Our fire department's special rescue unit now sends crews blind into smoke and gas.
We want a tracked search robot, worked from outside through a tether, that goes in first and reports.

1. We need one robot a year. The aim is EUR 300,000 each, including any tooling.
2. It must pass a doorway 800 mm wide. With its tracks on a level floor, the running gear may be 2.6 m long. With the arm lowered, the robot may stand 1.8 m high.
3. It may weigh 600 kg at most. A crane lifts it off the lorry, and it must hang level.
4. It must climb stairs of 35° and get onto a ledge 400 mm high. On a level floor it must do at least 0.4 m/s.
5. Its arm must open doors, grip things up to 90 mm wide, and carry 10 kg at a reach of at least 1.5 m from its shoulder.
6. It must send colour pictures of the way ahead and of its own surroundings, heat pictures through smoke, and readings of nine gases.
7. Our tether is 20 mm thick and carries 200 V three-phase at 30 A, signals and video. The connected load is 5.7 kW. When the tether snags, its fixing on the robot must hold 3.6 kN.
8. It works in smoke, falling water and possibly flammable gas. Its electrics must not ignite that gas, and there is no air or gas line from outside.
9. It must keep its own equipment cool near a fire. A 12 mm hose brings water at 3 bar.
10. A stop button on the robot, or loss of power, must stop every motion and hold it.

**Design reasoning**

**Stairs, a ledge and an 800 mm door**

I size the running gear at the 600 kg limit, although my design weight is 520 kg. On 35° stairs the tracks must push 600 × 9.81 × sin 35° = 3.4 kN. The ledge decides the layout. A long fixed track with its nose pulley 277 mm above the floor meets a 400 mm edge above the pulley's centre, and pushes against it instead of climbing. Raising that pulley enough makes the whole track too tall to sit beside a low hull. So I take four short crawlers that swing about two cross axes, 420 mm apart and 245 mm up. With the front pair raised 45°, the idler's axis is 245 + 830 sin 45° + 32 cos 45° = 855 mm high, well over the ledge.

The door sets the width: a hull of 392 mm, a 132 mm belt each side centred 292 mm out, and guards ending at 360 mm. That makes 720 mm.

Four separate swing drives would let the robot level itself on a side slope. The price decides against them. One steel tube per axle carries the left and right crawlers together, so two swing drives do the work. The track motors lie back to back inside the tube. Motors in the hull would need a chain to each sprocket, with its own tension to set. Each motor is 110 mm in diameter and the tube's bore is 114; 26 mm remain between their ends.

Each track motor gives 130 N m. The sprocket moves 13 pitches of 58.8 mm a turn, an effective radius of 122 mm, so four tracks push 4.3 kN against the 3.4 needed. At 235°/s that is 0.5 m/s.

The swing drive works hardest when the front tips lift the nose while the rear stands on its last wheels. The tips then carry 600 × 9.81 × 0.89 / 1.876 = 2.8 kN, and at 0.83 m that is 2.3 kN m. The drive is rated at 2.0 and peaks at 3.0, so this is a short lift, not a posture to drive in. An 80:1 gearmotor turns a single-start worm on a 45-tooth bronze rim, 3,600:1 in all, which gives 5°/s at 3,000 rpm. The lead angle is atan(15.7 / 188.5) = 4.8°, so the worm holds by itself, and the motor has a brake too. At peak the worm thrusts with 3,000 / 0.1125 = 27 kN. A 19 mm bulkhead takes it, tied to the other end of the hull by two girders. The gear case rides on the tube in its own bearings, so the gear centres are milled in one loose block and don't depend on a welded hull.

When the robot skids round, a quarter of its weight at a friction of 0.6 pushes 880 N sideways on a crawler, at worst at its tip. At the root of the frame plate, 12.7 mm thick and about 200 high, that bends with about 120 MPa. Welded 5052 keeps about 90 beside a seam, so this plate is 7075, screwed to tube and beam and never welded.

**Ten kilograms at the end of the arm**

The links are 720, 305 and 191 mm, and the middle of the finger pads lies about 437 mm beyond, which makes a reach of 1.65 m. The payload alone asks 10 × 9.81 × 1.65 = 162 N m at the shoulder. With links, hand and camera head I estimate 510, to be tested. The shoulder drive gives 590 N m lasting and 823 peak. The elbow gives 268, the wrist 130 in pitch and 47 in roll. For the pitch axis the payload is 10 × 9.81 × 0.63 = 62 N m, plus the hand.

Ordinary geared joints would be cheaper, but their cables would hang outside, where debris catches them. I choose hollow strain wave drives, each with its own crossed roller bearing, and run the arm's cables through the joints, and the imager's water hose through shoulder and elbow. The waist turns against little torque, but its bearing carries the stretched arm as tilt, so it gets a reducer of the shoulder's size, good for 759 N m of tilt, with a shorter motor. The upper arm is a 104 × 56 × 4 tube; at the shoulder's peak it sees about 25 MPa.

A motor and screw work two parallel jaws that open to 100 mm. The screw holds its grip without power.

**Gas outside, contacts inside**

Flameproof housings for every unit would be heavy and dear. I put the amplifiers of tracks and swing drives, the supplies, contactors and analyser in one tight cabinet, with a control box on its roof, and fill both with nitrogen from a bottle on board. The free volume is 110 l, and five changes take 550 of the bottle's 750 l; the rest holds a few millibar. In gas, if the pressure falls under 1 mbar, the safety relay drops both contactors. The spray pipe wets the control box, a second nozzle the imager.

The tether's post runs through the roof to the deck. A snag pulls where the tether leaves its plug, 438 mm above the roof: 3.6 kN × 0.438 m = 1.6 kN m, or about 48 MPa in an 80 × 5 square tube, and 63 when it pulls across the corners. 6063 keeps roughly 65 beside a weld. That is too close, so the post needs a thicker wall, which isn't in the model yet.

**Made once**

One robot a year can't pay for moulds or dies. Hull, cabinet, guards and boxes are laser-cut 5052, bent and welded. In hull, turret and arm links, the seats for bearings and drives are cut after welding, because weld shrinkage would spoil them. Wheels, motor housings and shafts are turned, blocks are milled, posts and beams are sawn from stock tube. Motors, reducers, bearings, worm sets, instruments and the endless rubber tracks are bought.

The hull is welded, bored and painted first. Gear cases go in from below, and the swing tubes pass through them from the side. Units are screwed to deck and shelf before the cabinet comes down over them, and are wired through its open sides. The rear camera head, turret, crawlers and arm follow, and the arm's camera head comes last. The track motors' plugs are reached from below, with the belly cover off. The nitrogen bottle lifts 27 mm and comes out through the left side.

**What the brief gets**

- Price: not costed. Two swing drives instead of four, no tooling of our own and stock sections serve it. The track is the risk, if no supplier has a mould of this pitch.
- Width: met, 720 mm. Length: met, 2.30 m, or 2.33 with the idlers right out. Height: met, 1.60 m, and 1.64 with the rear camera head tilted.
- Mass: open. The design weight is 520 kg. Adding up the pieces points nearer 550, still inside 600, but the explosion protection asked for below comes on top; to be added up again and weighed.
- Hanging level: to be tested. The lifting eyes stand 220 mm above the expected centre of mass.
- Stairs: met for thrust; grip on wet nosings to be tested. Ledge: to be tested. Speed: met, 0.5 m/s.
- Reach and grip: met, 1.65 m and 100 mm. Payload: to be tested, as the shoulder's margin rests on the 510 N m estimate. Opening doors: to be tested.
- Pictures and gases: met, with a camera and imager on the arm, a second camera head that pans 150° each way, and the analyser. Only the arm's camera and imager can look straight back, with the waist turned.
- Supply: met by rated outputs; 4 × 750 + 2 × 600 + 1,000 + 500 = 5,700 W. What losses and motor peaks add has to be worked out against the tether's 30 A.
- Snag: missed for the fixing, until load cell and post are made stronger. Besides, a level pull of 3.6 kN at 1.34 m is 4.8 kN m, and the robot's weight resists with 520 × 9.81 × 0.89 = 4.5. It could lift its nose, and from the side 520 × 9.81 × 0.34 / 1.34 = 1.3 kN tips it over, or (520 × 9.81 × 0.34 − 510) / 1.34 = 0.91 kN with the loaded arm stretched toward the pull. In smoke an operator easily misses a tightening tether, so its socket stands on a hollow load cell that feels a level pull from any side. The cell carries the whole snag, which is 3.6 kN × 0.15 m = 540 N m at its foot, but the one chosen is made for 400; a stronger one must replace it. At 0.5 kN the controller stops tracks and swing drives by itself, and then allows only backing off slowly; a broken lead counts as a pull. Whether the robot stops soon enough is to be tested, and the limit on stairs has to be worked out.
- Flammable gas: missed. Only cabinet and control box are purged, once a bottle, and their 24 V supply stays live when the contactors drop. Hull, arm drives, shoulder box, cameras and lamps are closed against water but not purged. Before release, all electrics outside the two boxes must be bought explosion-protected or be purged and watched too, and in gas a loss of pressure must cut the whole supply at the tether's outer end. Bottle size, mass and price then have to be worked out again. The model doesn't have these changes yet.
- Falling water: to be tested. Heat: not shown. The spray reaches only control box, cabinet and imager. How hot the other units get near a fire, and how the cabinet sheds its own 440 W there, must be worked out and then tested.
- Stop: met for cutting the supply of all sixteen drives, and for holding arm, cameras and swing axes by spring brakes, worms and the grip's screw. Whether the track motors' brakes hold on 35° stairs is to be tested; each needs about 3,376 N × 0.122 m / 4 = 103 N m, which the supplier has to confirm first.

Three limits remain in use. The crawlers' undersides lie 245 mm from axes only 420 apart, so front and rear can't both hang straight down, and the controller lets only one pair past 60° down. The other's tracks then reach at most 142 mm inward, and 245 + 142 = 387. The controller must also keep the lowered arm off the raised front crawlers. And left and right crawlers always swing together.

design.py (build123d, millimetres) builds the pieces and their assembly, and ends with product, the parts list, where each made piece names the folder of its shop programs. Its other words: bodies: what moves as one, the first standing still; joins: how the copies of a body hold; joints: a tree, each at 0 in the pose drawn; loops: pins that close a linkage; couples: gears, screws, belts and cables; cables: drawn only; order: each copy with the way it comes from, and how far; show: about six seconds of the product at work; yearly: how many are made in a year; spec: the ratings, loads, sizes and flows of such a product; drives: what moves each axis; tools: tool points with their payload. Part 1 of 6:

FILE: design.py
"""A tethered reconnaissance robot on four swinging crawlers, with a five-axis arm, a gripper and two camera heads.

x points to the robot's left, y to its rear, z up. The origin lies on the floor, midway between the two swing axes.
"""
import math
from contextlib import contextmanager
from functools import cache
from types import SimpleNamespace as Sizes

from build123d import *


# Stock and standards
SHEET, BEND_R, LIP, LIP_HOLE = 3.04, 4, 30, 21  # covers: thickness, inner radius, height of a fixing flange and of its holes
PLATE_5, PLATE_6, PLATE_10, PLATE_13, PLATE_16, PLATE_19 = 4.76, 6.35, 9.53, 12.7, 15.88, 19.05
LEAD, BORE_LEAD, SLIP = 0.5, 0.8, 0.05  # lead-in chamfers, turned and milled; play of a spigot in its bore
SEAT, TIGHT = 0.01, 0.02  # interference of a bearing seat (k5, N7); of a large ring, a hub or a pin
SKIM, ROUGH = 1, 2  # what is left on a seat's face and on its wall, for the cut after welding
PITCH = {3: 0.5, 4: 0.7, 5: 0.8, 6: 1, 8: 1.25, 10: 1.5}  # ISO 261 coarse
CLEAR = {3: 3.4, 4: 4.5, 5: 5.5, 6: 6.6, 8: 9, 10: 11}  # ISO 273 medium
CLINCH_HOLE, GROMMET_HOLE, PORT = 6.4, 20, 44  # for an M5 self-clinching nut, a 20 x 15 grommet and a 44 x 38 one
GLAND, DRAIN = 12, 6  # M12 x 1.5; a weep hole
O_RING = Sizes(cord=2, deep=1.5, wide=2.7)  # a static groove: 25% of squeeze, 78% full
GASKET, SQUEEZED, SHIM = 1.5, 1.2, 1  # rubber sheet, free and fitted; a laminated shim, peeled to fit
BORE_CLIP = {35: (1.5, 37, 1.6), 40: (1.75, 42.5, 1.85), 52: (2, 55, 2.15), 68: (2.5, 71, 2.65)}  # DIN 472: thickness, groove diameter and width
SNAP_RING = {32: (1.2, 33, 1.3), 42: (1.5, 43.2, 1.6), 52: (1.5, 53.5, 1.6), 200: (3, 204, 3.15)}  # type SB, without lugs, for thin section bearings
SHAFT_CLIP = {17: (1, 16.2, 1.1)}  # DIN 471
KEYWAY = {10: (8, 5, 3.3)}  # DIN 6885 for shafts of 30 to 38, by width: height, depth in the shaft and in the hub


def ring_of(pcd, count, start=0):
    return [(pcd / 2 * math.cos(a), pcd / 2 * math.sin(a)) for a in (math.radians(start + 360 * k / count) for k in range(count))]


def corners(x, y, at=(0, 0)):
    return [(at[0] + i * x, at[1] + j * y) for i in (1, -1) for j in (1, -1)]


def pair(x, y=0, at=(0, 0)):
    return [(at[0] + x, at[1] + y), (at[0] - x, at[1] - y)]


def shifted(points, at):
    return [(x + at[0], y + at[1]) for x, y in points]


# Hull
AXLE_Y, AXLE_Z = 210, 245  # the swing axes
HULL_HALF, HULL_LOW, HULL_TOP, HULL_FRONT, HULL_REAR = 196, 118, 450, -580, 680
HULL_IN, HULL_SEAM = HULL_HALF - PLATE_13, HULL_HALF - PLATE_13 / 2
OUTER_WALL_Y = 338  # bulkheads
TAB = Sizes(z=(190, 385), long=40, play=0.2)  # the bulkheads stand in slots of the sides
EAR = Sizes(y=-54, z=672, r=32, eye=30, base=(-170, -14))  # lifting eyes, 220 straight above the centre of mass
KEEL_Y, CHINE_Y, CHINE_Z, FLOOR_R = OUTER_WALL_Y + PLATE_19, 470, 314, 6
DECK_Z = HULL_TOP + PLATE_13
TIE = Sizes(x=72, high=72)  # two girders that carry the worms' thrust from one outer bulkhead to the other
DECK_SCREWS = [(s * HULL_SEAM, y) for s in (1, -1) for y in (-540, -360, -190, 75, 320, 595)]
DECK_SINK, HULL_VENT = (10.5, 6.2), (120, -120)  # a counterbore for those under the cabinet; the hull breathes under the nose
BELLY_X, BELLY_Y = 65, range(-320, 321, 128)  # screws in the bulkheads and in the sides
BELLY_SCREWS = [(s * HULL_SEAM, y) for s in (1, -1) for y in BELLY_Y] + corners(BELLY_X, OUTER_WALL_Y + PLATE_19 / 2)
END_SCREWS = corners(HULL_SEAM, 40, (0, 385))  # the plates before the swing motors
SKIRT_Z, SKIRT_SCREW_Z = 420, 440  # nose and cabinet lap over the hull
NOSE_SCREW_Y = (-500, -280, -60)
WIRE_WAY = Sizes(middle=(135, 395), window=(70, 70), outer=(125, 395), deck=(124, 50), slot=(72, 44))
MOTOR_PORT = Sizes(hole=20.5, flange=(28, 3), screws=corners(11.3, 11.3), thread=(23, 1), shell=20, back=16, plug=(27, 75))  # an M23 flange socket for each swing motor
BRACKET = Sizes(reach=345, low=175, step=285, top=415, post=296, buffer_x=322, buffer_d=44, buffer_h=92, counterbore=(15, 46))

# Swing drive
TUBE = Sizes(half=210.3, bore=114, pilot=116, journal=150 + TIGHT, shoulder=(156, 156, 166), neck=126, seat=160 + TIGHT, land=164, flange=(198, 12), pcd=133, screws=12, window=(60, 46), window_x=112)
LEAD_WAY = Sizes(d=7, angle=30, seal=(192, 8))  # a range sensor's lead runs in the wall of the tube, under its seal and bearing
DOWEL = Sizes(d=10, long=28, out=12, slot=1)  # two in each end of the tube: one in a reamed hole of the frame plate, one in a slot that points at it
SWING_BEARING, SWING_SEAL, CASE_BEARING = (150, 190, 20), (150, 180, 13), (160, 200, 20)
CARTRIDGE = Sizes(d=240, face=242, flange=8, spigot=206, deep=30, pcd=222, screws=8, ring=(202, 2.5), groove=(-8, -4.7), lead=1.5)
GEAR = Sizes(module=5, teeth=45, face=40, outside=238, backlash=0.3, screws=ring_of(182, 16))
WORM = Sizes(d=60, half=47, neck=46, seat=120, end=227, key_at=197, flank=20)
WORM_BEARING = (40, 80, 19.75)
WORM_LEAD, GEAR_D = math.pi * GEAR.module, GEAR.module * GEAR.teeth
CENTRES = (GEAR_D + WORM.d) / 2
WORM_Z = AXLE_Z + CENTRES
CASE = Sizes(half=126, t=100, top=CENTRES + 58, corner=42, room=242, worm_room=(100, 74), end_screws=corners(40, 50), plug=12, fill_z=55, shim=2,
             screws=corners(116, 78) + corners(78, 116) + [(s * 66, 190) for s in (1, -1)])
CASE_LID = Sizes(spigot=6, t=8, boss=220, high=23)
ADAPTER = Sizes(w=120, h=120, t=20, cap=10)
GEARMOTOR = Sizes(d=110, gear=95, frame=80, pilot=70, pcd=95, bore=35, deep=62, key=(10, 56), track=230, swing=200, outlet=131, ratio=80)
GEARMOTOR_SCREWS = ring_of(GEARMOTOR.pcd, 4, 45)

# Crawler: y runs away from its swing axis and z up from it, x from the robot's middle
BELT = Sizes(x=292, w=132, band=10, cleat=15, cord=5, pitches=41, lug_d=22, lug_w=13, lug_in=3, pin=8, pin_at=17, pin_head=(12, 3))
SPROCKET = Sizes(r=117, teeth=13, pocket=25, drum_r=100, drum_wall=5, ring_bore=170, hub_d=60, flange=(116, 10), screws=ring_of(96, 6, 30), bore=35, grip=0.03, hub=(85, 127), key=(10, 36))
GUIDE = Sizes(r=116, t=8, bore=2 * SPROCKET.drum_r + 0.3, lead=(5, 2.5))  # two flanges on the drum, between the track's rows of lugs
WHEEL_D, IDLER_D, WHEEL_PITCH, FIRST_WHEEL = 200, 170, 218, 190
WHEEL_Z = WHEEL_D / 2 + BELT.band + BELT.cleat - AXLE_Z
WHEELS = [(FIRST_WHEEL + k * WHEEL_PITCH, WHEEL_Z) for k in range(3)]
IDLER = (830, SPROCKET.r - IDLER_D / 2)
WHEEL = Sizes(rim=(-14, 15), web=(2, 10), rim_wall=8, nose=33, holes=8, hole=9)
WHEEL_BEARING = (25, 52, 15)
EYE = Sizes(r=38, w=38, neck=70, pad=80, boss=68, span=72, spacer=32)  # its boss reaches into both wheels and holds the two rows of balls 57 apart
AXLE = Sizes(cap_d=64, cap=8, thread=24, pitch=1.5, nut=12)
FRAME_X, FRAME_OUT = TUBE.half, TUBE.half + PLATE_13
FRAME = Sizes(r=100, top=112, root=(115, 270), end=730, guard_screws=[(y, 99) for y in (190, 440, 690)])
BEAM = Sizes(start=135, end=692, low=5, top=85, w=120, wall=5, r=6, screws=[(y, z) for y in (152, 196, 420, 660) for z in (27, 63)], nut_bar=(140, 675, 60))
YOKE = Sizes(tail=565, low=40, heel=(752, 782), foot=-24, clamps=(585, 650), travel=(-30, 15), jack_z=-12, jack=(10, 70))
SPINDLE = Sizes(flange_d=152, flange=12, body=119, motor=20, wall=32, nose_d=80, nose=83, seats=(30, 62))
SPINDLE_BEARING = (40, 68, 15)
GUARD = Sizes(out=360, z=165, start=-62, knee=835, droop=30, tip=92, skirt=(145, 800), skirt_low=86)
RAIL = Sizes(d=20, wall=2, x=287, half=63, r=40)
RANGER = Sizes(y=765, size=(98, 70, 62), screws=pair(30), lead=(0, -20))

# Nose, cabinet and control box
NOSE = Sizes(low=CHINE_Z, brow=535, ridge=-412, top=640, rear=-11, hose=(-150, -350))
CABINET = Sizes(front=-10, top=897, eaves=202, sill_x=(55, 165), port=(0, 515), port_d=30, charge=(46, 515), relief=(110, 515))
SIDE = Sizes(x=HULL_HALF + 1.2, rail=24, screw=6.5, columns=6, rows=5, seal=16, r=12, groove=(9, 4), foam=(7, 6))  # each cover closes on one frame; screws and seal lie so far in from its edge
CLEAT = Sizes(y=(220, 385), size=(24, 30), x=175)  # hold the side frames down on the deck
MONITOR = Sizes(at=(-30, 780), size=(60, 60, 28), stud=12)  # watches the cabinet's pressure, in its rear wall
PILOT = Sizes(at=(120, 868), d=22, high=9, stud=18)  # on the cabinet's front: it is lit while the pressure holds
BREAKER = Sizes(at=(-30, 575), body=(110, 54, 76), flange=(150, 74, 6), screws=corners(67, 28))
ROOF_Z = CABINET.top + PLATE_6
CONTROL = Sizes(y=265, size=(510, 260, 155), inset=10, rim=(302, 510), opening=(240, 468), screws=[(s * 143, y) for s in (1, -1) for y in range(-240, 241, 120)],
                port=(0, 62), buffers=corners(85, 150, (0, 270)), plate=(210, 370), plate_y=285, buffer_h=20)
HATCH = Sizes(z=78, size=(320, 116), opening=(280, 82), screws=[(x, s * 50) for s in (1, -1) for x in range(-150, 151, 100)])  # in the control box's left wall
BOTTLE = Sizes(at=(114, 578), d=140, shell=325, neck=(30, 10), head=(70, 40, 45), pillar_angle=130, straps_z=(520, 630), strap=(20, 0.8))
PILLAR_D = 16
BOTTLE_PILLARS = [ring_of(BOTTLE.d + PILLAR_D, 1, s * BOTTLE.pillar_angle)[0] for s in (1, -1)]  # the bottle is strapped against two of the shelf's pillars
SHELF = Sizes(z=680, y=(30, 647), half=184, window=(260, 32), window_y=476, pillars=[*corners(172, 155, (0, 265)), (-172, 510), *shifted(BOTTLE_PILLARS, BOTTLE.at)])
FAN = Sizes(at=(-22, 565), side=120, t=38, bore=116, screws=corners(52.5, 52.5))
TETHER_POST = Sizes(at=(-138, 590), side=80, wall=5, top=1172, foot=(88, 116), screws=corners(30, 50), ports_z=(600, 800))
TETHER = Sizes(d=20, sleeve=34, flange=(76, 10), screws=corners(28, 28), thread=(48, 2), shell=30, back=36, plug=(56, 110))
TETHER_CELL = Sizes(side=80, t=40, bore=38, foot=10, screws=pair(30) + pair(0, 30))  # a load cell, which alone carries the tether's socket
TOWER_AT, STOP_AT, BEACON_AT, VALVE_GLAND = (150, 605), (20, 615), (-60, 450), (-10, 560)
EARTH_AT, EARTH_LUG = (-112, 505), 2  # on the deck and under the roof; a lug's thickness with its toothed washer
PIPE = Sizes(d=8, wall=1, r=24, tall=((165, 500), 500, 70), low=((-165, 200), 194, 95), tee=(14, 34))  # foot, rise and reach of the gas intake and of the spray pipe; height of its tee's branches and top
# Where cables pass a sealed wall: x, y and diameter of each
CABINET_ENTRY, POST_ENTRY = [(0, -6, 11), (5.5, 6, 8), (-6, 6, 5)], [(0, 3, 6), (0, -4, 4)]
DECK_ENTRY = [(11 * k - 28, 8, 9) for k in range(6)] + [(12 * k - 20, -12, 4) for k in range(4)]
ELBOW_ENTRY, PAN_ENTRY = [(-3.4, -3.4, 4), (0, 3.2, 6), (3.4, -3.4, 4)], [(3.5, 0, 4), (-3.5, 0, 4)]
# Bought units inside: centre, and length, width and height; each is screwed down by a foot at both ends
FOOT, FOOT_T = 14, 3
UNITS = {"Servo amplifier": (150, 40, 150), "Arm supply": (225, 124, 44), "Mains filter": (110, 60, 55), "Contactor": (76, 54, 90), "Distributor": (150, 36, 50), "Safety relay": (100, 44, 100),
         "Shunt regulator": (90, 34, 50), "Joint drive": (110, 28, 80), "Gas analyser": (250, 200, 140), "Control supply": (230, 127, 41), "Control distributor": (90, 32, 45),
         "Sample pump": (100, 50, 66), "Controller": (150, 110, 60), "Video link": (130, 70, 40), "Terminal block": (90, 32, 45), "Motor socket": (50, 36, 40), "Water valve": (56, 44, 75)}
ON_DECK = [*[("Servo amplifier", -68, 55 + 46 * k, 0) for k in range(6)], ("Arm supply", 98, 215, 90), ("Distributor", -68, 345, 0), ("Safety relay", -95, 398, 0),
           ("Contactor", -115, 455, 0), ("Contactor", -5, 455, 0), ("Mains filter", -20, 526, 0), ("Joint drive", 140, 400, 90), ("Shunt regulator", 112, 488, 0),
           ("Terminal block", -25, 578, 0), ("Terminal block", 84, 404, 90)]
ON_SHELF = [("Gas analyser", 0, 170, 0), ("Control supply", 0, 337, 0), ("Sample pump", 0, 428, 0), ("Control distributor", 148, 302, 90)]
ON_ROOF = [("Water valve", -50, 632, 90)]
ON_CHASSIS = [("Controller", 0, 195, 0), ("Video link", 0, 295, 0), ("Terminal block", 0, 450, 0)]
ON_TURRET = [("Joint drive", -24, y, 0) for y in (-108, -76, 76, 108)] + [("Terminal block", 84, 0, 90)]
ON_BULKHEAD = [("Motor socket", 125, 290, 0), ("Motor socket", -125, 235, 0)]  # on each of its faces
BOARD = Sizes(at=(0, 378), size=(110, 76), t=1.6, holes=corners(50, 33), outputs=(-36, -12, 12, 36), standoff=10)


def drive_sizes(frame, ratings, d, length, out, out_pcd, out_m, out_n, pcd, m, n, motor, motor_torque, can, bearing, bore, wall, brake_d, lead):
    """A hollow joint drive. z runs back from its output face.

    ratings: the reducer's N m at 2000 rpm, as a mean and as a peak; motor: outside, stack, length, air gap diameter, rotor bore; lead: the motor's cable.
    """
    j = Sizes(**locals())
    j.flange, j.pilot = length + (8 if d > 100 else 7), can + 4
    j.hub_d, j.hub_pcd, j.liner = motor[4] + 19, motor[4] + 10, bore - 2
    j.stator = length + 10
    j.stack = j.stator + (motor[2] - motor[1]) / 2
    j.room = j.stator + motor[2] + 2
    j.seat = j.room + 4
    j.back = j.seat + bearing[2] + 4
    j.brake, j.end = j.back + 16, j.back + 25
    j.mounts, j.outputs, j.hub_screws = ring_of(pcd, n, 180 / n), ring_of(out_pcd, out_n, 180 / out_n), ring_of(j.hub_pcd, 4, 45)
    j.brake_screws = ring_of(j.brake_d - 9, 3, 90)
    j.notch = can / 2 + lead + 2
    return j


# Joint drives
LARGE = drive_sizes(50, (370, 590, 823), 157, 62, 128, 100, 8, 8, 142, 6, 12, (115, 50, 63, 87, 72), 8.2, 124, (40, 52, 7), 28, PLATE_16 - SKIM, 114, 9)
SLEW = drive_sizes(50, (370, 590, 823), 157, 62, 128, 80, 8, 8, 142, 6, 12, (115, 25, 38, 87, 72), 4.1, 124, (40, 52, 7), 28, 18, 84, 8)  # the waist's: its bearing takes the shoulder's torque as tilt
MEDIUM = drive_sizes(40, (206, 316, 453), 126, 52, 98, 80, 8, 8, 112, 6, 8, (85, 23, 34, 63, 51), 2.4, 94, (40, 52, 7), 28, 14, 84, 7)
WRIST = drive_sizes(32, (96, 151, 261), 112, 43, 86, 68, 6, 8, 100, 5, 8, (70, 18, 28, 51, 40), 1.25, 78, (30, 42, 7), 20, 12, 72, 6)
SMALL = drive_sizes(25, (47, 75, 123), 85, 37, 64, 50, 6, 4, 75, 4, 6, (50, 14, 22, 35, 26), 0.42, 58, (20, 32, 7), 15, 11, 58, 6)  # its output has the holes of ISO 9409-1-50-4-M6
EFFICIENCY = 0.7
NOTCH = 14  # in each drive's seat, under its flange: the motor's leads lie in it as the drive goes in
DRIVE_HOLE, DRIVE_SEAL = LARGE.d + 1, (LARGE.d - 0.6, 166, 3)  # where the waist and shoulder drives pass a cover
RATIO, RECESS, PROUD = 160, 2, 3  # the output stands proud of its housing, and sits in a recess of the link

# Arm: u runs forward along a link, x to the left and w up across it
WAIST_Y, WAIST_Z, SHOULDER_Z, OUTPUT_X = -325, 648, 752, 130
UPPER_ARM, FOREARM, ROLL_U = 720, 305, 191
UPPER_ANGLE, FORE_ANGLE, TOOL_ANGLE, IMAGER_ANGLE = 49, -17, 0, -33
PEDESTAL = Sizes(d=160, bore=126, foot_d=230, screws=ring_of(200, 8, 22.5), notch=36, port=24)
TURRET = Sizes(side=200, wall=5, r=18, base=16, top=845, wall_half=90, arch=(64, 8), panel=(112, 50), bezel=(146, 78), panel_z=712)
TURRET_Z = WAIST_Z - RECESS + TURRET.base
TURRET_WALL_X = OUTPUT_X - LARGE.flange - LARGE.wall
SHOULDER_BOX = Sizes(size=(270, 226, 174), rim=(234, 306), opening=(206, 254), screws=[(x, s * 145) for s in (1, -1) for x in (-100, 0, 100)], way=(136, 110), way_x=-24, hose=(-40, 46), vent=(-45, 105))
UPPER = Sizes(w=56, h=104, wall=4, r=5, stub=85, floor=12, root_r=70, tip_r=60, rim=13, slot=48, way=25, plug=(70, 22), plug_u=555)
FORE = Sizes(out=126, w=102, x=75, tube=(90, 44), tube_w=28, wall=3, r=4, elbow_r=70, wrist_r=63, elbow_stub=80, wrist_stub=72, stub_half=54, rim=9.5, way_x=46, way=18)
CAP = Sizes(elbow=62, wrist=44, wall=3, flange=4, spigot=7, groove=2.2, lead=1)
RIM_SCREW, RIM_SEAL = 4.5, 10  # a cover's screws and its O-ring lie so far in from its edge
CHEEK = Sizes(r=53, length=128, corner=21, t=26, floor=9, rim=13, screws=corners(20, 24, (101, 0)), way=(80, 16))
ROLL = Sizes(x=78, size=(100, 112), r=16, start=68, pocket=80, seal=88, screws=corners(38, 44) + pair(0, 51))
CONE = Sizes(d=(92, 74), length=32)
WIRE_SEAL = 8  # length of the rubber plugs that close the ways out of the arm

# Gripper: z runs along the tool from the roll drive's output, the jaws open along y
PALM = Sizes(z=CONE.length - RECESS, size=(48, 84, 16), screws_y=(-32, 32))
GRIP_CHEEK = Sizes(half=(54, 46, 57), waist=(130, 205), end=252, cover_screws=(PALM.z + 8, 204))
GRIP_MOTOR = Sizes(z=172, d=36, long=110.5, boss=22, shaft=8, flat=7, out=20, screws=ring_of(28, 4, 45))
SCREW_BLOCK = Sizes(size=(48, 84, 42), floor=4, seat=19, screws=corners(32, 11, (0, 21)), set_z=13)
THRUST_BEARING = (17, 40, 17.5)
LEAD_SCREW = Sizes(m=10, end=266, hub=21)
JAW = Sizes(z=240, pivots=(30, 48), crank=18, link=100, link_w=14, angle=-8, pin=8, drive_pin=6, finger=132, w=37, pad=(60, 3))
JAW_SHUT, JAW_OPEN = -10.9, 18.1  # link angles for openings of 0 and 100
NUT = Sizes(half=17, t=20, slot_from=8)

# Camera heads: u forward and x to the left from the pan axis, w up from the platform
PAN_OFFSET, POST_PORT = 120, 45  # the pan axis stands ahead of its post; cables leave the post this far under the platform
ARM_POST = Sizes(x=70, size=(56, 70), wall=3, low=74, top=330, nozzle=(-78, 46), plug=36, plug_z=220)
REAR_POST = Sizes(at=(63, 345), size=(100, 100), wall=4, top=1266, foot=(112, 150), screws=corners(40, 63), plate=(240, 190))
SWIVEL = Sizes(side=70, t=30, screws=corners(27, 27), seat=24, flange_d=50, flange=(6, 16), pilot=16, flange_screws=ring_of(36, 4, 45), stub=10, flat=9, gear=34, end=56)
SWIVEL_BEARING = (17, 35, 10)
COLUMN = Sizes(side=100, wall=4, r=8, arm_x=-132, arm_axis=138, rear_axis=104, above=(52, 40), cable_z=64)
JUNCTION = Sizes(size=(52, 40, 20), z=30, screws=pair(20))  # on the back of a column
TILT_X = COLUMN.side / 2 - COLUMN.wall + SWIVEL.flange[1]
IMAGER_BOX = Sizes(size=(226, 172, 170), lens=100, window=(110, 5), bezel_d=130, bezel_screws=ring_of(119, 6, 90), screws=pair(75), pivot=(-16, -25), port=(-20, 130))
TV = Sizes(side=110, wall=3, r=12, half=135, window=70, floor_screws=[(45, 0), (75, 0)], end_screw_z=78, visor=(92, 195), band=(62, 20), arm_at=(-80, COLUMN.arm_x), rear_at=(-35, -48))
HEAD_TRAY = Sizes(size=(260, 173, 100), above=73, lamp_at=(-55, 90), spy=(-80, 5))
FLOOD = Sizes(d=115, long=170, axis=68, screws=pair(25))


# ---------------------------------------------------------------- features that many pieces share
UP, DOWN = (Align.CENTER, Align.CENTER, Align.MIN), (Align.CENTER, Align.CENTER, Align.MAX)
X, Y, Z = Vector(1, 0, 0), Vector(0, 1, 0), Vector(0, 0, 1)
HERE, FLIP = Location(), Rot(180, 0, 0)


def facing(point, normal, x_dir=None):
    """A frame at a point, with its z along the normal."""
    return Plane(point, x_dir=x_dir or (Y if abs(Vector(normal).X) > 0.9 else X), z_dir=normal).location


def frames(at, points):
    return [(Pos(0, 0, at) if isinstance(at, (int, float)) else at) * Pos(*p) for p in points]


def drill(at, points, d, depth):
    """Holes down from a height or a frame."""
    with Locations(*frames(at, points)):
        Cylinder(d / 2, depth, align=DOWN, mode=Mode.SUBTRACT)


def tap(at, points, m, depth):
    """Blind threads, with the tap drill's run-out under them."""
    drill(at, points, m, depth)
    drill(at, points, round(m - PITCH[m] + 0.01, 1), depth + 2 * PITCH[m])


def lead_in(at, points, d, size=BORE_LEAD):
    """Chamfers the mouth of a milled seat."""
    with Locations(*frames(at, points)):
        Cone(d / 2, d / 2 + size, size, align=DOWN, mode=Mode.SUBTRACT)


def post(at, points, d, height):
    with Locations(*frames(at, points)):
        Cylinder(d / 2, height, align=UP)


def block(at, points, *size, mode=Mode.ADD):
    with Locations(*frames(at, points)):
        Box(*size, align=UP, mode=mode)


CENTRE = [(0, 0)]


def turned(*points, lead=LEAD):
    """The half section through (diameter, z) points, with a lead-in chamfer on its square outside corners."""
    p, out = [Vector(d / 2, z) for d, z in points], []
    sense = sum(a.cross(b).Z for a, b in zip(p, p[1:] + p[:1]))
    for a, b, c in zip(p[-1:] + p, p, p[1:] + p[:1]):
        sharp = lead and b.X > 0 and (b - a).cross(c - b).Z * sense > 0 and abs((b - a).dot(c - b)) < 1e-6 and min((b - a).length, (c - b).length) > 3.2 * lead
        out += [b + (a - b).normalized() * lead, b + (c - b).normalized() * lead] if sharp else [b]
    with BuildSketch(Plane.XZ) as half:
        Polygon(*[(v.X, v.Y) for v in out], align=None)
    return half.sketch


def steps(*runs):
    """Section points from a first z and then (diameter, to z) runs."""
    ends = [runs[0], *[z for _, z in runs[1:]]]
    return [point for (d, z), before in zip(runs[1:], ends) for point in ((d, before), (d, z))]


def sleeve(outside, inside=None, lead=LEAD):
    """The half section between outside and inside runs; without an inside it is solid."""
    return turned(*steps(*outside), *steps(*(inside or (outside[0], (0, outside[-1][1]))))[::-1], lead=lead)


def outline(*points, r=0, plane=Plane.XY):
    turn = sum(a[0] * b[1] - a[1] * b[0] for a, b in zip(points, points[1:] + points[:1]))
    with BuildSketch(plane) as flat:
        Polygon(*points[::1 if turn > 0 else -1], align=None)
        if r:
            fillet(flat.vertices(), r)
    return flat.sketch


def inside_corners(face):
    """The corners of an outline that a cutter leaves round."""
    around = [Vector(x, y) for x, y in ring_of(0.4, 36, 3)]
    return [v for v in face.outer_wire().vertices() if sum(face.is_inside(Vector(v) + step) for step in around) > 18]


def rounded(w, h, r, at=(0, 0), z=0):
    with BuildSketch(Plane.XY.offset(z)) as flat:
        with Locations(at):
            RectangleRounded(w, h, r)
    return flat.sketch


def box_section(w, h, wall, r, plane=Plane.XY):
    with BuildSketch(plane) as flat:
        RectangleRounded(w, h, r)
        RectangleRounded(w - 2 * wall, h - 2 * wall, r - wall, mode=Mode.SUBTRACT)
    return flat.sketch


def slot(a, b, w, plane=Plane.XY):
    with BuildSketch(plane) as flat:
        SlotCenterPoint(((a[0] + b[0]) / 2, (a[1] + b[1]) / 2), b, w)
    return flat.sketch


def wrapped(circles, grow=0):
    """Where a band round (x, y, r) circles, listed anticlockwise, leaves each and meets the next."""
    runs = []
    for (x0, y0, r0), (x1, y1, r1) in zip(circles, circles[1:] + circles[:1]):
        a = math.atan2(y1 - y0, x1 - x0) - math.acos((r0 - r1) / math.hypot(x1 - x0, y1 - y0))
        n = Vector(math.cos(a), math.sin(a))
        runs.append((Vector(x0, y0) + n * (r0 + grow), Vector(x1, y1) + n * (r1 + grow), n))
    return runs


def hull_of(circles, grow=0, z=0):
    runs = wrapped(circles, grow)
    with BuildSketch(Plane.XY.offset(z)) as flat:
        with BuildLine():
            for (a, b, n), (c, _, _) in zip(runs, runs[1:] + runs[:1]):
                Line(a, b)
                TangentArc(b, c, tangent=Z.cross(n))
        make_face()
    return flat.sketch


def strip(*points, t=SHEET, r=BEND_R, plane=Plane.YZ):
    """The section of bent sheet whose outside runs through the points and turns left at each."""
    p = [Vector(*q) for q in points]
    left = [Z.cross((b - a).normalized()) for a, b in zip(p, p[1:])]
    inner = [q + (m + n) * (t / (1 + m.dot(n))) for q, m, n in zip(p, left[:1] + left, left + left[-1:])]
    with BuildSketch(plane) as flat:
        with BuildLine():
            FilletPolyline(*p, radius=r + t)
            FilletPolyline(*inner, radius=r)
            Line(p[0], inner[0])
            Line(p[-1], inner[-1])
        make_face()
    return flat.sketch


BEND = BEND_R + SHEET


def fold(middle, outward, length, height, wide=0):
    """A flange bent up from the sheet on z = 0. middle lies on its outer face; a wide one has ears that close the corners."""
    side = Plane(middle, x_dir=outward, z_dir=Vector(outward).cross(Z))
    extrude(strip((-BEND - 1, 0), (0, 0), (0, BEND + 1 if wide else height), plane=side), length / 2, both=True)
    if wide:
        wall = Plane(middle, x_dir=Z.cross(Vector(outward)), z_dir=outward)
        extrude(outline((-wide / 2, BEND), (wide / 2, BEND), (wide / 2, height), (-wide / 2, height), r=BEND_R + 0.2, plane=wall), -SHEET)


def pan(length, width, ends=0, sides=0, ends_wide=0, sides_wide=0):
    """Sheet on z = 0 with its ends (across x) and sides bent up to these heights; sizes are outside ones."""
    l, w = length - 2 * BEND * bool(ends), width - 2 * BEND * bool(sides)
    Box(l, w, SHEET, align=UP)
    for s in (1, -1):
        if ends:
            fold((s * length / 2, 0, 0), (s, 0, 0), w - 2 * bool(sides), ends, ends_wide)
        if sides:
            fold((0, s * width / 2, 0), (0, s, 0), l - 2 * bool(ends), sides, sides_wide)


def hood_gap(size):
    """A hood's walls stay lower than it is wide, and its tray's lips rise to meet them."""
    return max(0, size[2] - size[1] + 28)


def hood_screws(size):
    """Frames on the outside of a hood's two walls, in its tray's coordinates."""
    l, w, _ = size
    return [facing((x, s * w / 2, LIP_HOLE + hood_gap(size)), s * Y) for s in (1, -1) for x in ((-l / 2 + 35, 0, l / 2 - 35) if l > 400 else (-l / 2 + 35, l / 2 - 35))]


def tray(size):
    l, w, h = size
    pan(l, w - 2 * SHEET, h - SHEET, LIP + hood_gap(size), ends_wide=w - 2 * SHEET - 0.4)
    for at in hood_screws(size):
        drill(at, CENTRE, CLINCH_HOLE, 3 * SHEET)


def hood(size):
    """Built on its back: turned over about x, it covers the tray."""
    l, w, h = size
    pan(l, w, sides=h - hood_gap(size))
    for at in hood_screws(size):
        drill(Pos(0, 0, h - 2 * (LIP_HOLE + hood_gap(size))) * at, CENTRE, CLEAR[5], 2 * SHEET)


def end_outline(size, low):
    """The inside of a hood that stands on a rim, whose top is low above the floor. It is welded in all round."""
    half, top = size[1] / 2 - SHEET - 0.15, size[2] - SHEET
    with BuildSketch() as flat:
        add(outline((-half, low), (half, low), (half, top), (-half, top)))
        fillet(flat.vertices().group_by(Axis.Y)[-1], BEND_R + 0.2)
    return flat.sketch


def frame(size, opening, screws, m, t):
    """A rim, or its gasket."""
    with BuildPart() as ring:
        extrude(rounded(*size, 4), t)
        extrude(rounded(*opening, 6), t, mode=Mode.SUBTRACT)
        drill(t, screws, CLEAR[m], t)
    return ring.part


def keyseat(d, z, key):
    """In a shaft along z, on its +x side."""
    w, length = key
    extrude(slot((0, z - (length - w) / 2), (0, z + (length - w) / 2), w, Plane.YZ.offset(d / 2 - KEYWAY[w][1])), w, mode=Mode.SUBTRACT)


def keyway(d, w, z0, z1):
    reach = d / 2 + KEYWAY[w][2]
    block(z0, [(reach / 2, 0)], reach, w, z1 - z0, mode=Mode.SUBTRACT)


def clip_groove(bore, z, table=BORE_CLIP):
    """The groove of a bore circlip that stands on z."""
    _, d, w = table[bore]
    drill(z + w, CENTRE, d, w)


def round_groove(z, d):
    with Locations((0, 0, z - O_RING.deep)):
        add(make_ring(d - O_RING.wide, d + O_RING.wide, O_RING.deep), mode=Mode.SUBTRACT)


def unit_holes(units):
    """Where the feet of bought units are screwed down."""
    return [p for name, x, y, turn in units for p in shifted(ring_of(UNITS[name][0] + FOOT, 2, turn), (x, y))]


# ---------------------------------------------------------------- hull
CARTRIDGE_SCREWS, TUBE_SCREWS = ring_of(CARTRIDGE.pcd, CARTRIDGE.screws, 22.5), ring_of(TUBE.pcd, TUBE.screws, 15)
TUBE_DOWELS, PLATE_DOWELS = ring_of(TUBE.pcd, 2, 90), ring_of(TUBE.pcd, 2)  # level with the axis, so that both carry the weight
SWING_AXES = [(-AXLE_Y, AXLE_Z), (AXLE_Y, AXLE_Z)]
MOTOR_WAY = (-WIRE_WAY.outer[0], WIRE_WAY.outer[1])


def hull_side_blank():
    """As it is welded in; x is the robot's y and y its z."""
    with BuildPart() as side:
        with BuildSketch():
            add(outline((HULL_FRONT, HULL_TOP), (HULL_FRONT, CHINE_Z), (-CHINE_Y, CHINE_Z), (-KEEL_Y, HULL_LOW), (KEEL_Y, HULL_LOW), (CHINE_Y, CHINE_Z), (HULL_REAR, CHINE_Z), (HULL_REAR, HULL_TOP)))
            add(hull_of([(EAR.base[0] + 10, HULL_TOP - 5, 10), (EAR.base[1] - 10, HULL_TOP - 5, 10), (EAR.y, EAR.z, EAR.r)]))
        extrude(amount=PLATE_13)
        drill(PLATE_13, [(EAR.y, EAR.z)], EAR.eye, PLATE_13)  # lifting eye
        for y, t in ((0, PLATE_13), *[(s * (OUTER_WALL_Y + PLATE_19 / 2), PLATE_19) for s in (1, -1)]):
            block(0, [(y, z) for z in TAB.z], t + 2 * TAB.play, TAB.long + 2 * TAB.play, PLATE_13, mode=Mode.SUBTRACT)
        drill(PLATE_13, SWING_AXES, CARTRIDGE.spigot - 4 * ROUGH, PLATE_13)
    return side.part


def hull_side(outer):
    """Its cartridge seats are bored in line and faced in the welded hull. outer: a frame on its outer face."""
    with BuildPart() as side:
        add(hull_side_blank())
        drill(outer, SWING_AXES, CARTRIDGE.face, SKIM)
        drill(outer, SWING_AXES, CARTRIDGE.spigot, PLATE_13)
        lead_in(outer * Pos(0, 0, -SKIM), SWING_AXES, CARTRIDGE.spigot, CARTRIDGE.lead)
        drill(PLATE_13, [p for at in SWING_AXES for p in shifted(CARTRIDGE_SCREWS, at)], 6, PLATE_13)
        drill(PLATE_13, [(y, SKIRT_SCREW_Z) for y in NOSE_SCREW_Y], 5, PLATE_13)
        for _, y in DECK_SCREWS[:len(DECK_SCREWS) // 2]:
            tap(facing((y, HULL_TOP, PLATE_13 / 2), Y), CENTRE, 6, 15)
        for y in BELLY_Y:
            tap(facing((y, HULL_LOW, PLATE_13 / 2), -Y), CENTRE, 6, 15)
        for _, z in END_SCREWS[:2]:
            for y, way in ((HULL_REAR, X), (HULL_FRONT, -X)):
                tap(facing((y, z, PLATE_13 / 2), way), CENTRE, 5, 12)
    return side.part


def make_hull_side():
    return hull_side(Pos(0, 0, PLATE_13))


def make_right_hull_side():
    return hull_side(facing((0, 0, 0), -Z, -X))


def bulkhead_blank(t):
    extrude(outline((-HULL_IN, HULL_LOW), (HULL_IN, HULL_LOW), (HULL_IN, HULL_TOP), (-HULL_IN, HULL_TOP)), t)
    block(0, [(0, z) for z in TAB.z], 2 * HULL_HALF, TAB.long, t)


def make_inner_bulkhead():
    with BuildPart() as wall:
        bulkhead_blank(PLATE_13)
        for s in (1, -1):
            extrude(rounded(*WIRE_WAY.window, 15, (s * WIRE_WAY.middle[0], WIRE_WAY.middle[1])), PLATE_13, mode=Mode.SUBTRACT)
        extrude(rounded(130, 200, 25, (0, AXLE_Z)), PLATE_13, mode=Mode.SUBTRACT)
        drill(PLATE_13, [(s * x, z) for s in (1, -1) for x, z in unit_holes(ON_BULKHEAD)], 5, PLATE_13)
    return wall.part


def make_outer_bulkhead():
    """The gear case finds its own place on the swing tube, so these holes are wide."""
    with BuildPart() as wall:
        bulkhead_blank(PLATE_19)
        drill(PLATE_19, [(0, WORM_Z)], WORM_BEARING[1] + 4, PLATE_19)
        drill(PLATE_19, shifted(CASE.end_screws, (0, WORM_Z)), CLEAR[10], PLATE_19)
        drill(PLATE_19, [MOTOR_WAY], MOTOR_PORT.hole, PLATE_19)
        tap(PLATE_19, shifted(MOTOR_PORT.screws, MOTOR_WAY), 3, 9)
        tap(facing((0, HULL_LOW, PLATE_19 / 2), -Y), pair(BELLY_X), 6, 15)
    return wall.part


def make_worm_tie():
    with BuildPart() as plate:
        Box(OUTER_WALL_Y - PLATE_13 / 2, TIE.high, PLATE_13, align=UP)
    return plate.part


def hull_floor(end):
    rise = Vector(CHINE_Y - KEEL_Y, CHINE_Z - HULL_LOW).normalized()
    toe = Vector(KEEL_Y, HULL_LOW) + rise * (PLATE_5 * rise.Y / rise.X)
    lift = Z.cross(rise) * PLATE_5
    knee = Vector(CHINE_Y - PLATE_5 * rise.X / (1 + rise.X) * rise.Y / rise.X, CHINE_Z + PLATE_5)
    with BuildPart() as floor:
        extrude(strip((end, knee.Y), (knee.X, knee.Y), ((toe + lift).X, (toe + lift).Y), t=PLATE_5, r=FLOOR_R + 2), HULL_IN, both=True)
    return floor.part


def make_bow_floor():
    return hull_floor(-HULL_FRONT)


def make_stern_floor():
    return hull_floor(HULL_REAR)


def make_side_bracket():
    """Stands between the two crawlers of a side; x is the robot's x and y its z."""
    b = BRACKET
    with BuildPart() as bracket:
        extrude(outline((HULL_HALF, b.low), (b.post - 40, b.low), (b.reach, b.step - 35), (b.reach, b.step), (b.post, b.step), (b.post, b.top), (HULL_HALF, b.top), r=2), PLATE_16)
        drill(PLATE_16, [((HULL_HALF + b.post) / 2, b.top - 45)], 40, PLATE_16)  # lashing eye, for the lorry's bed
        tap(facing((b.buffer_x, b.step, PLATE_16 / 2), Y), CENTRE, 8, 18)
    return bracket.part


def make_side_buffer():
    b = BRACKET
    with BuildPart() as buffer:
        revolve(sleeve((0, (b.buffer_d, b.buffer_h)), (0, (CLEAR[8], b.buffer_h - b.counterbore[1]), (b.counterbore[0], b.buffer_h)), lead=0), Axis.Z)
        chamfer(buffer.edges().filter_by(GeomType.CIRCLE).group_by(SortBy.RADIUS)[-1], 5)
    return buffer.part


def ear_notches(z, t, y0, y1):
    block(z, pair(HULL_HALF, 0, (0, (y0 + y1) / 2)), 2 * PLATE_13 + 0.6, y1 - y0, t, mode=Mode.SUBTRACT)


SUNK_SCREWS = [(x, y) for x, y in DECK_SCREWS if y > CABINET.front]


def make_deck():
    with BuildPart() as deck:
        extrude(rounded(2 * HULL_HALF, HULL_REAR - HULL_FRONT, 2, (0, (HULL_FRONT + HULL_REAR) / 2)), PLATE_13)
        extrude(rounded(*WIRE_WAY.slot, 12, WIRE_WAY.deck), PLATE_13, mode=Mode.SUBTRACT)
        ear_notches(0, PLATE_13, *EAR.base)
        drill(PLATE_13, DECK_SCREWS + SHELF.pillars, CLEAR[6], PLATE_13)
        drill(PLATE_13, SUNK_SCREWS, *DECK_SINK)
        drill(PLATE_13, [HULL_VENT], GLAND, PLATE_13)
        drill(PLATE_13, shifted(PEDESTAL.screws, (0, WAIST_Y)), 10, PLATE_13)
        drill(PLATE_13, SILL_SCREWS + CLEAT_SCREWS + shifted(TETHER_POST.screws, TETHER_POST.at), 6, PLATE_13)
        drill(PLATE_13, unit_holes(ON_DECK) + [EARTH_AT], 5, PLATE_13)
    return deck.part


def make_belly_cover():
    with BuildPart() as cover:
        extrude(rounded(2 * HULL_HALF + 2 * SHEET, 2 * KEEL_Y, 6), PLATE_6)
        drill(PLATE_6, BELLY_SCREWS, CLEAR[6], PLATE_6)
    return cover.part


def make_belly_gasket():
    with BuildPart() as gasket:
        extrude(rounded(2 * HULL_HALF, 2 * KEEL_Y, 6), GASKET)
        extrude(rounded(2 * HULL_IN - 4, 2 * OUTER_WALL_Y, 6), GASKET, mode=Mode.SUBTRACT)
        drill(GASKET, BELLY_SCREWS, CLEAR[6], GASKET)
    return gasket.part


def make_end_plate():
    with BuildPart() as plate:
        extrude(rounded(2 * HULL_HALF - 1, DECK_Z - CHINE_Z, 3, (0, (DECK_Z + CHINE_Z) / 2)), SHEET)
        drill(SHEET, END_SCREWS, CLEAR[5], SHEET)
    return plate.part


# ---------------------------------------------------------------- swing drive
LEAD_HOLE = Rot(0, 0, LEAD_WAY.angle) * Pos(TUBE.pcd / 2, 0)
CASE_SEAT = CASE.t / 2 - CASE_LID.spigot  # where the case's bearings start
RIM_BACK = GEAR.face / 2 + TUBE.flange[1]


def make_swing_tube():
    """Its y points to the middle of the hull."""
    t, (shoulder, inner, outer), seat_end = TUBE, TUBE.shoulder, CASE_SEAT + CASE_BEARING[2] + 2
    with BuildPart() as tube:
        revolve(sleeve((-t.half, (t.journal, -outer), (shoulder, -inner), (t.neck, -seat_end), (t.seat, -CASE_SEAT), (t.land - SLIP, GEAR.face / 2), (t.flange[0], RIM_BACK),
                        (t.land - SLIP, CASE_SEAT), (t.seat, seat_end), (t.neck, inner), (shoulder, outer), (t.journal, t.half)),
                       (-t.half, (t.pilot, 10 - t.half), (t.bore, t.half - 10), (t.pilot, t.half))), Axis.Z)
        drill(RIM_BACK, GEAR.screws, CLEAR[10], t.flange[1])
        for s in (1, -1):
            end = facing((0, 0, s * t.half), s * Z)
            tap(end, TUBE_SCREWS, 8, 18)
            drill(end, TUBE_DOWELS, DOWEL.d - TIGHT, DOWEL.long - DOWEL.out)
            drill(LEAD_HOLE * end, CENTRE, LEAD_WAY.d, t.half - inner)
            extrude(rounded(*t.window, 12).moved(facing((0, 0, s * t.window_x), Y, Z)), t.neck, mode=Mode.SUBTRACT)  # a track motor's plug is drawn out here
    return tube.part


def case_outline():
    """x lies along the worm, and y is up from the swing axis."""
    c, inset = CASE, CASE.half - CASE.corner
    return outline((inset, -c.half), (c.half, -inset), (c.half, c.top), (-c.half, c.top), (-c.half, -inset), (-inset, -c.half), r=6)


CASE_ENDS = [facing((s * CASE.half, CENTRES, 0), s * X, Z) for s in (1, -1)]  # toward the motor, and toward the middle of the hull
CASE_PLUGS = [facing((CASE.corner / 2 - CASE.half, CASE.corner / 2 - CASE.half, 0), -X - Y, Z), facing((-CASE.half, CASE.fill_z, 0), -X)]


def make_gear_case():
    """Rides on the swing tube, and so holds the worm's centres whatever the welded hull does. It is filled with gear grease."""
    c, (long, wide) = CASE, CASE.worm_room
    with BuildPart() as case:
        extrude(case_outline(), c.t / 2, both=True)
        with BuildSketch():
            Circle(c.room / 2)
            add(rounded(long, 2 * wide, 10, (0, CENTRES - wide / 2)))
        extrude(amount=c.t / 2, both=True, mode=Mode.SUBTRACT)
        for s in (1, -1):
            tap(facing((0, 0, s * c.t / 2), s * Z, s * X), c.screws, 8, 14)
        for end in CASE_ENDS:
            drill(end, CENTRE, wide, c.half)
            drill(end, CENTRE, WORM_BEARING[1] - SEAT, c.half - WORM.seat + WORM_BEARING[2])
            lead_in(end, CENTRE, WORM_BEARING[1] - SEAT)
            tap(end, c.end_screws, 8, 21)
        for at in CASE_PLUGS:
            drill(at, CENTRE, c.plug, 32)  # M12 x 1.5, to drain and to fill
    return case.part


def make_case_lid():
    l, (_, seat, width) = CASE_LID, CASE_BEARING
    with BuildPart() as lid:
        extrude(case_outline(), l.t)
        post(-l.spigot, CENTRE, CASE.room - SLIP, l.spigot)
        post(l.t, CENTRE, l.boss, l.high - l.t)
        drill(l.high, CENTRE, seat - TIGHT, l.high + l.spigot)
        lead_in(l.high, CENTRE, seat - TIGHT)
        clip_groove(seat, width - l.spigot, SNAP_RING)
        drill(l.t, CASE.screws, CLEAR[8], l.t)
    return lid.part


def make_worm_cap():
    deep = CASE.half - WORM.seat
    with BuildPart() as cap:
        extrude(rounded(CASE.t, 2 * (CASE.top - CENTRES), 6), ADAPTER.cap)
        post(-deep, CENTRE, WORM_BEARING[1] - SLIP, deep)
        drill(-deep / 2, CENTRE, 68, deep / 2)
        drill(ADAPTER.cap, CASE.end_screws, CLEAR[8], ADAPTER.cap)
    return cap.part


def make_case_shim():
    """Chosen to fill the gap to the bulkhead; it goes in with sealant."""
    with BuildPart() as shim:
        extrude(rounded(CASE.t, 2 * (CASE.top - CENTRES), 6), CASE.shim)
        drill(CASE.shim, CENTRE, WORM_BEARING[1] + 1, CASE.shim)
        drill(CASE.shim, CASE.end_screws, CLEAR[8], CASE.shim)
    return shim.part


def make_swing_cartridge():
    c, (_, seat, width), (_, seal_d, seal_w) = CARTRIDGE, SWING_BEARING, SWING_SEAL
    spigot = c.spigot - 2 * SLIP
    with BuildPart() as cartridge:
        revolve(sleeve((-c.deep, (spigot, c.groove[0]), (c.ring[0], c.groove[1]), (spigot, -SKIM), (c.d, c.flange)),
                       (-c.deep, (seat - TIGHT, width + SHIM - c.deep), (seal_d - 6, c.flange - seal_w), (seal_d, c.flange))), Axis.Z)
        drill(c.flange, CARTRIDGE_SCREWS, CLEAR[6], c.flange + SKIM)
    return cartridge.part


WORM_ROOT, WORM_TIP = WORM.d - 2.4 * GEAR.module, WORM.d + 2 * GEAR.module
FLANK = math.tan(math.radians(WORM.flank))
WORM_GAP = WORM_LEAD / 2 - (WORM.d - WORM_ROOT) * FLANK  # width of the groove's floor


def tooth_gap(z):
    """What the worm's thread sweeps out of the wheel, at the height z."""
    r, turn, deepest = GEAR_D / 2, WORM_LEAD / (2 * math.pi), math.sqrt((WORM_TIP / 2 + 0.2 * GEAR.module) ** 2 - z ** 2)
    flanks = []
    for s in (1, -1):
        points = []
        for k in range(6):
            h = deepest + (CENTRES - GEAR.outside / 2 - deepest) * k / 5  # from the worm's axis
            radius = math.hypot(h, z)
            along = s * (WORM_LEAD / 4 + GEAR.backlash / 2 + (WORM.d / 2 - radius) * FLANK) + turn * math.atan2(z, h)
            ahead = (WORM.d / 2 - h) / (s * FLANK * h / radius + turn * z / radius ** 2)
            points.append(Vector(CENTRES - h, -ahead).rotate(Axis.Z, math.degrees((along + ahead) / r)))
        flanks.append([points[0].normalized() * (CENTRES - deepest - 0.1), *points])
    with BuildSketch(Plane.XY.offset(z)) as gap:
        with BuildLine():
            for root, *flank in flanks:
                Line(root, flank[0])
                Spline(*flank)
            Line(flanks[0][0], flanks[1][0])
            Line(flanks[0][-1], flanks[1][-1])
        make_face()
    return gap.sketch


def make_worm_wheel():
    """A throated rim, which touches the worm along lines."""
    g = GEAR
    with BuildPart() as gap:
        loft([tooth_gap(k * (g.face / 2 + 1) / 3) for k in range(-3, 4)])
    with BuildPart() as wheel:
        with BuildSketch(Plane.XZ):
            with Locations(((g.outside + TUBE.land) / 4, 0)):
                Rectangle((g.outside - TUBE.land) / 2, g.face)
            with Locations((CENTRES, 0)):
                Circle(WORM.d / 2 - g.module, mode=Mode.SUBTRACT)
        revolve(axis=Axis.Z)
        with PolarLocations(0, g.teeth, 180 / g.teeth):
            add(gap.part, mode=Mode.SUBTRACT)
        lead_in(g.face / 2, CENTRE, TUBE.land)
        tap(g.face / 2, g.screws, 10, 22)
    return wheel.part

def make_worm():
    """Single start, right hand; at z = 0 its groove faces +x."""
    w, journal, shoulder, top = WORM, WORM_BEARING[0] + SEAT, WORM.seat - WORM_BEARING[2], WORM_TIP / 2 + 1
    flare = WORM_GAP / 2 + (top - WORM_ROOT / 2) * FLANK
    with BuildPart() as groove:
        sweep(outline((WORM_ROOT / 2, -WORM_GAP / 2), (top, -flare), (top, flare), (WORM_ROOT / 2, WORM_GAP / 2), plane=Plane.XZ), Edge.make_helix(WORM_LEAD, WORM_LEAD, w.d / 2), is_frenet=True)
    with BuildPart() as worm:
        revolve(sleeve((2 - w.seat, (journal, -shoulder), (w.neck, -w.half), (WORM_TIP, w.half), (w.neck, shoulder), (journal, w.seat), (GEARMOTOR.bore - 0.02, w.end))).rotate(Axis.Z, 100), Axis.Z)
        for turn in range(-4, 4):
            add(groove.part.moved(Pos(0, 0, turn * WORM_LEAD)), mode=Mode.SUBTRACT)
        keyseat(GEARMOTOR.bore, w.key_at, GEARMOTOR.key)
    return worm.part


ADAPTER_SPIGOT = KEEL_Y - AXLE_Y - WORM.seat - SHIM


def make_motor_adapter():
    """Its spigot passes the bulkhead and centres in the gear case."""
    a = ADAPTER
    with BuildPart() as adapter:
        extrude(rounded(a.w, a.h, 10), a.t)
        post(-ADAPTER_SPIGOT, CENTRE, WORM_BEARING[1] - SLIP, ADAPTER_SPIGOT)
        drill(a.t, CENTRE, GEARMOTOR.pilot + SLIP, a.t + ADAPTER_SPIGOT)
        lead_in(a.t, CENTRE, GEARMOTOR.pilot + SLIP)
        drill(a.t, CASE.end_screws + GEARMOTOR_SCREWS, CLEAR[8], a.t)
        drill(9, GEARMOTOR_SCREWS, 14, 9)
    return adapter.part


# ---------------------------------------------------------------- crawler; flat pieces have the crawler's y as their x, and its z as their y
PULLEYS = [(0, 0, SPROCKET.r), (*WHEELS[0], WHEEL_D / 2), (*WHEELS[-1], WHEEL_D / 2), (*IDLER, IDLER_D / 2)]


@cache
def belt_stations():
    """A frame at each pitch of the belt, on its inner face with y pointing out; the first stands on top of the sprocket."""
    cord = hull_of(PULLEYS, BELT.cord).wire()
    first = cord.param_at_point((0, SPROCKET.r + BELT.cord))
    out = []
    for k in range(BELT.pitches):
        at, way = cord.position_at((first + k / BELT.pitches) % 1), cord.tangent_at((first + k / BELT.pitches) % 1)
        way = way if Z.cross(way).dot(at - Vector(IDLER[0] / 2, 0)) > 0 else -way
        out.append(facing(at, Z, way) * Pos(0, -BELT.cord))
    return out


PIN_PLACES = [at * Pos(0, BELT.pin_at) for at in belt_stations()]  # in the cleats, 12 outside the cords


def make_track_pin():
    """Moulded into a cleat, it keeps the band flat between the sprocket's two rows of teeth."""
    # Its two steel horns, which stand in the drive lugs, aren't drawn
    (head, t), half = BELT.pin_head, BELT.w / 2
    with BuildPart() as pin:
        revolve(sleeve((-half, (head, t - half), (BELT.pin, half - t), (head, half)), lead=0), Axis.Z)
    return pin.part


def make_track():
    b, stations = BELT, belt_stations()
    with BuildPart() as track:
        with BuildSketch() as band:
            add(hull_of(PULLEYS, b.band))
            with Locations(*stations):
                Polygon((-17, b.band - 4), (17, b.band - 4), (11, b.band + b.cleat), (-11, b.band + b.cleat), align=None)
            add(hull_of(PULLEYS), mode=Mode.SUBTRACT)
        extrude(amount=b.w / 2, both=True)
        for z in (-b.w / 2, b.w / 2 - b.lug_w):  # drive lugs, which also guide the band on the wheels and on the sprocket's flanges
            with Locations(*[at * Pos(0, -b.lug_in, z) for at in stations]):
                Cylinder(b.lug_d / 2, b.lug_w, align=UP)
        with Locations(*PIN_PLACES):
            add(make_track_pin(), mode=Mode.SUBTRACT)
    return track.part


def lead_at(r):
    """Where the range sensor's lead lies, so far from the swing axis."""
    return ring_of(2 * r, 1, 90 + LEAD_WAY.angle)[0]


def frame_plate_blank():
    f, low = FRAME, BEAM.low - 8
    with BuildPart() as plate:
        with BuildSketch():
            Circle(f.r)
            add(outline((0, 1 - f.r), (f.root[0], 1 - f.r), (f.root[1], low), (f.end, low), (f.end, f.top), (BEAM.start, f.top), (0, f.r - 1), r=4))
            add(slot(lead_at(TUBE.pcd / 2), lead_at(f.r + 10), LEAD_WAY.d), mode=Mode.SUBTRACT)
        extrude(amount=PLATE_13)
        drill(PLATE_13, CENTRE, TUBE.pilot + 0.8, PLATE_13)
        drill(PLATE_13, TUBE_SCREWS + BEAM.screws, CLEAR[8], PLATE_13)
        drill(PLATE_13, f.guard_screws, 6, PLATE_13)
    return plate.part


DOWEL_SLOT = pair(DOWEL.slot / 2, 0, PLATE_DOWELS[1])


def make_frame_plate():
    """Of 7075, and screwed to the beam, so that no weld softens it where the crawler's side loads bend it."""
    with BuildPart() as plate:
        add(frame_plate_blank())
        drill(PLATE_13, PLATE_DOWELS[:1], DOWEL.d + 0.03, PLATE_13)
        extrude(slot(*DOWEL_SLOT, DOWEL.d + SLIP), PLATE_13, mode=Mode.SUBTRACT)
    return plate.part


def make_nut_bar():  # lies in the beam, behind its web
    start, end, high = BEAM.nut_bar
    with BuildPart() as bar:
        extrude(rounded(end - start, high, 4, ((start + end) / 2, BEAM_Z)), PLATE_10)
        drill(PLATE_10, BEAM.screws, 8, PLATE_10)
    return bar.part


BEAM_X, BEAM_Z = FRAME_OUT + BEAM.w / 2, (BEAM.low + BEAM.top) / 2


def beam_blank():
    with BuildPart() as beam:
        extrude(box_section(BEAM.w, BEAM.top - BEAM.low, BEAM.wall, BEAM.r, Plane.YZ.offset(BEAM.start)), BEAM.end - BEAM.start)
    return beam.part


def beam(hand):
    """Lies along x; the slots for the idler yoke are in its top, on the belt's middle."""
    y = -hand * (BELT.x - BEAM_X)
    with BuildPart() as tube:
        add(beam_blank())
        for x in YOKE.clamps:
            extrude(slot(*[(x + move, y) for move in YOKE.travel], CLEAR[10]), BEAM.top, mode=Mode.SUBTRACT)
        for x, z in BEAM.screws:
            drill(facing((x, hand * BEAM.w / 2, z - BEAM_Z), hand * Y), CENTRE, CLEAR[8], BEAM.wall)
    return tube.part


def make_left_beam():
    return beam(1)


def make_right_beam():
    return beam(-1)


BEARING_GAP = EYE.span - 2 * WHEEL_BEARING[2]


def bearing_eye():
    """A boss at the origin, bored H7 right through for two 6205 bearings; each stops on a circlip, whose groove gives the end play."""
    seat = WHEEL_BEARING[1]
    post(-EYE.span / 2, CENTRE, EYE.boss, EYE.span)
    drill(EYE.span / 2, CENTRE, seat, EYE.span)
    for face in (HERE, FLIP):
        lead_in(face * Pos(0, 0, EYE.span / 2), CENTRE, seat, LEAD)
    for z in (BEARING_GAP / 2 - BORE_CLIP[seat][2], -BEARING_GAP / 2):
        clip_groove(seat, z)


def make_wheel_spacer():
    """The axle's nut draws both inner rings up on it."""
    return make_ring(WHEEL_BEARING[0] + 0.5, EYE.spacer, BEARING_GAP, LEAD)


PAD_Z, BEAM_FLAT = BEAM.low - PLATE_13, BEAM.w - 2 * BEAM.r


def make_leg_pad():  # carries a leg's load out to the beam's webs
    with BuildPart() as pad:
        extrude(rounded(BEAM_FLAT, EYE.pad, 2), PLATE_13)
    return pad.part


def make_wheel_leg():
    with BuildPart() as leg:
        with BuildSketch() as flat:
            Circle(EYE.r)
            Polygon((-22, 0), (22, 0), (EYE.neck / 2, PAD_Z - WHEEL_Z), (-EYE.neck / 2, PAD_Z - WHEEL_Z), align=None)
            fillet(inside_corners(flat.face()), 12)
        extrude(amount=EYE.w / 2, both=True)
        bearing_eye()
    return leg.part


JACK_HOLE = facing((YOKE.heel[0] - IDLER[0], YOKE.jack_z - IDLER[1], 0), -X)


def make_idler_yoke():
    k, ceiling = YOKE, BEAM.top - BEAM.wall
    points = [(IDLER[0], ceiling - 14), (k.heel[1], ceiling), (k.tail, ceiling), (k.tail, k.low), (k.heel[0], k.low), (k.heel[0], k.foot), (k.heel[1], k.foot), (k.heel[1], 6), (IDLER[0], 6)]
    with BuildPart() as yoke:
        with BuildSketch() as flat:
            Circle(EYE.r)
            add(outline(*shifted(points, (-IDLER[0], -IDLER[1]))))
            fillet(inside_corners(flat.face()), 8.5)
        extrude(amount=EYE.w / 2, both=True)
        bearing_eye()
        for y in k.clamps:
            tap(facing((y - IDLER[0], ceiling - IDLER[1], 0), Y), CENTRE, 10, 22)
        drill(JACK_HOLE, CENTRE, k.jack[0], k.heel[1] - k.heel[0])
    return yoke.part
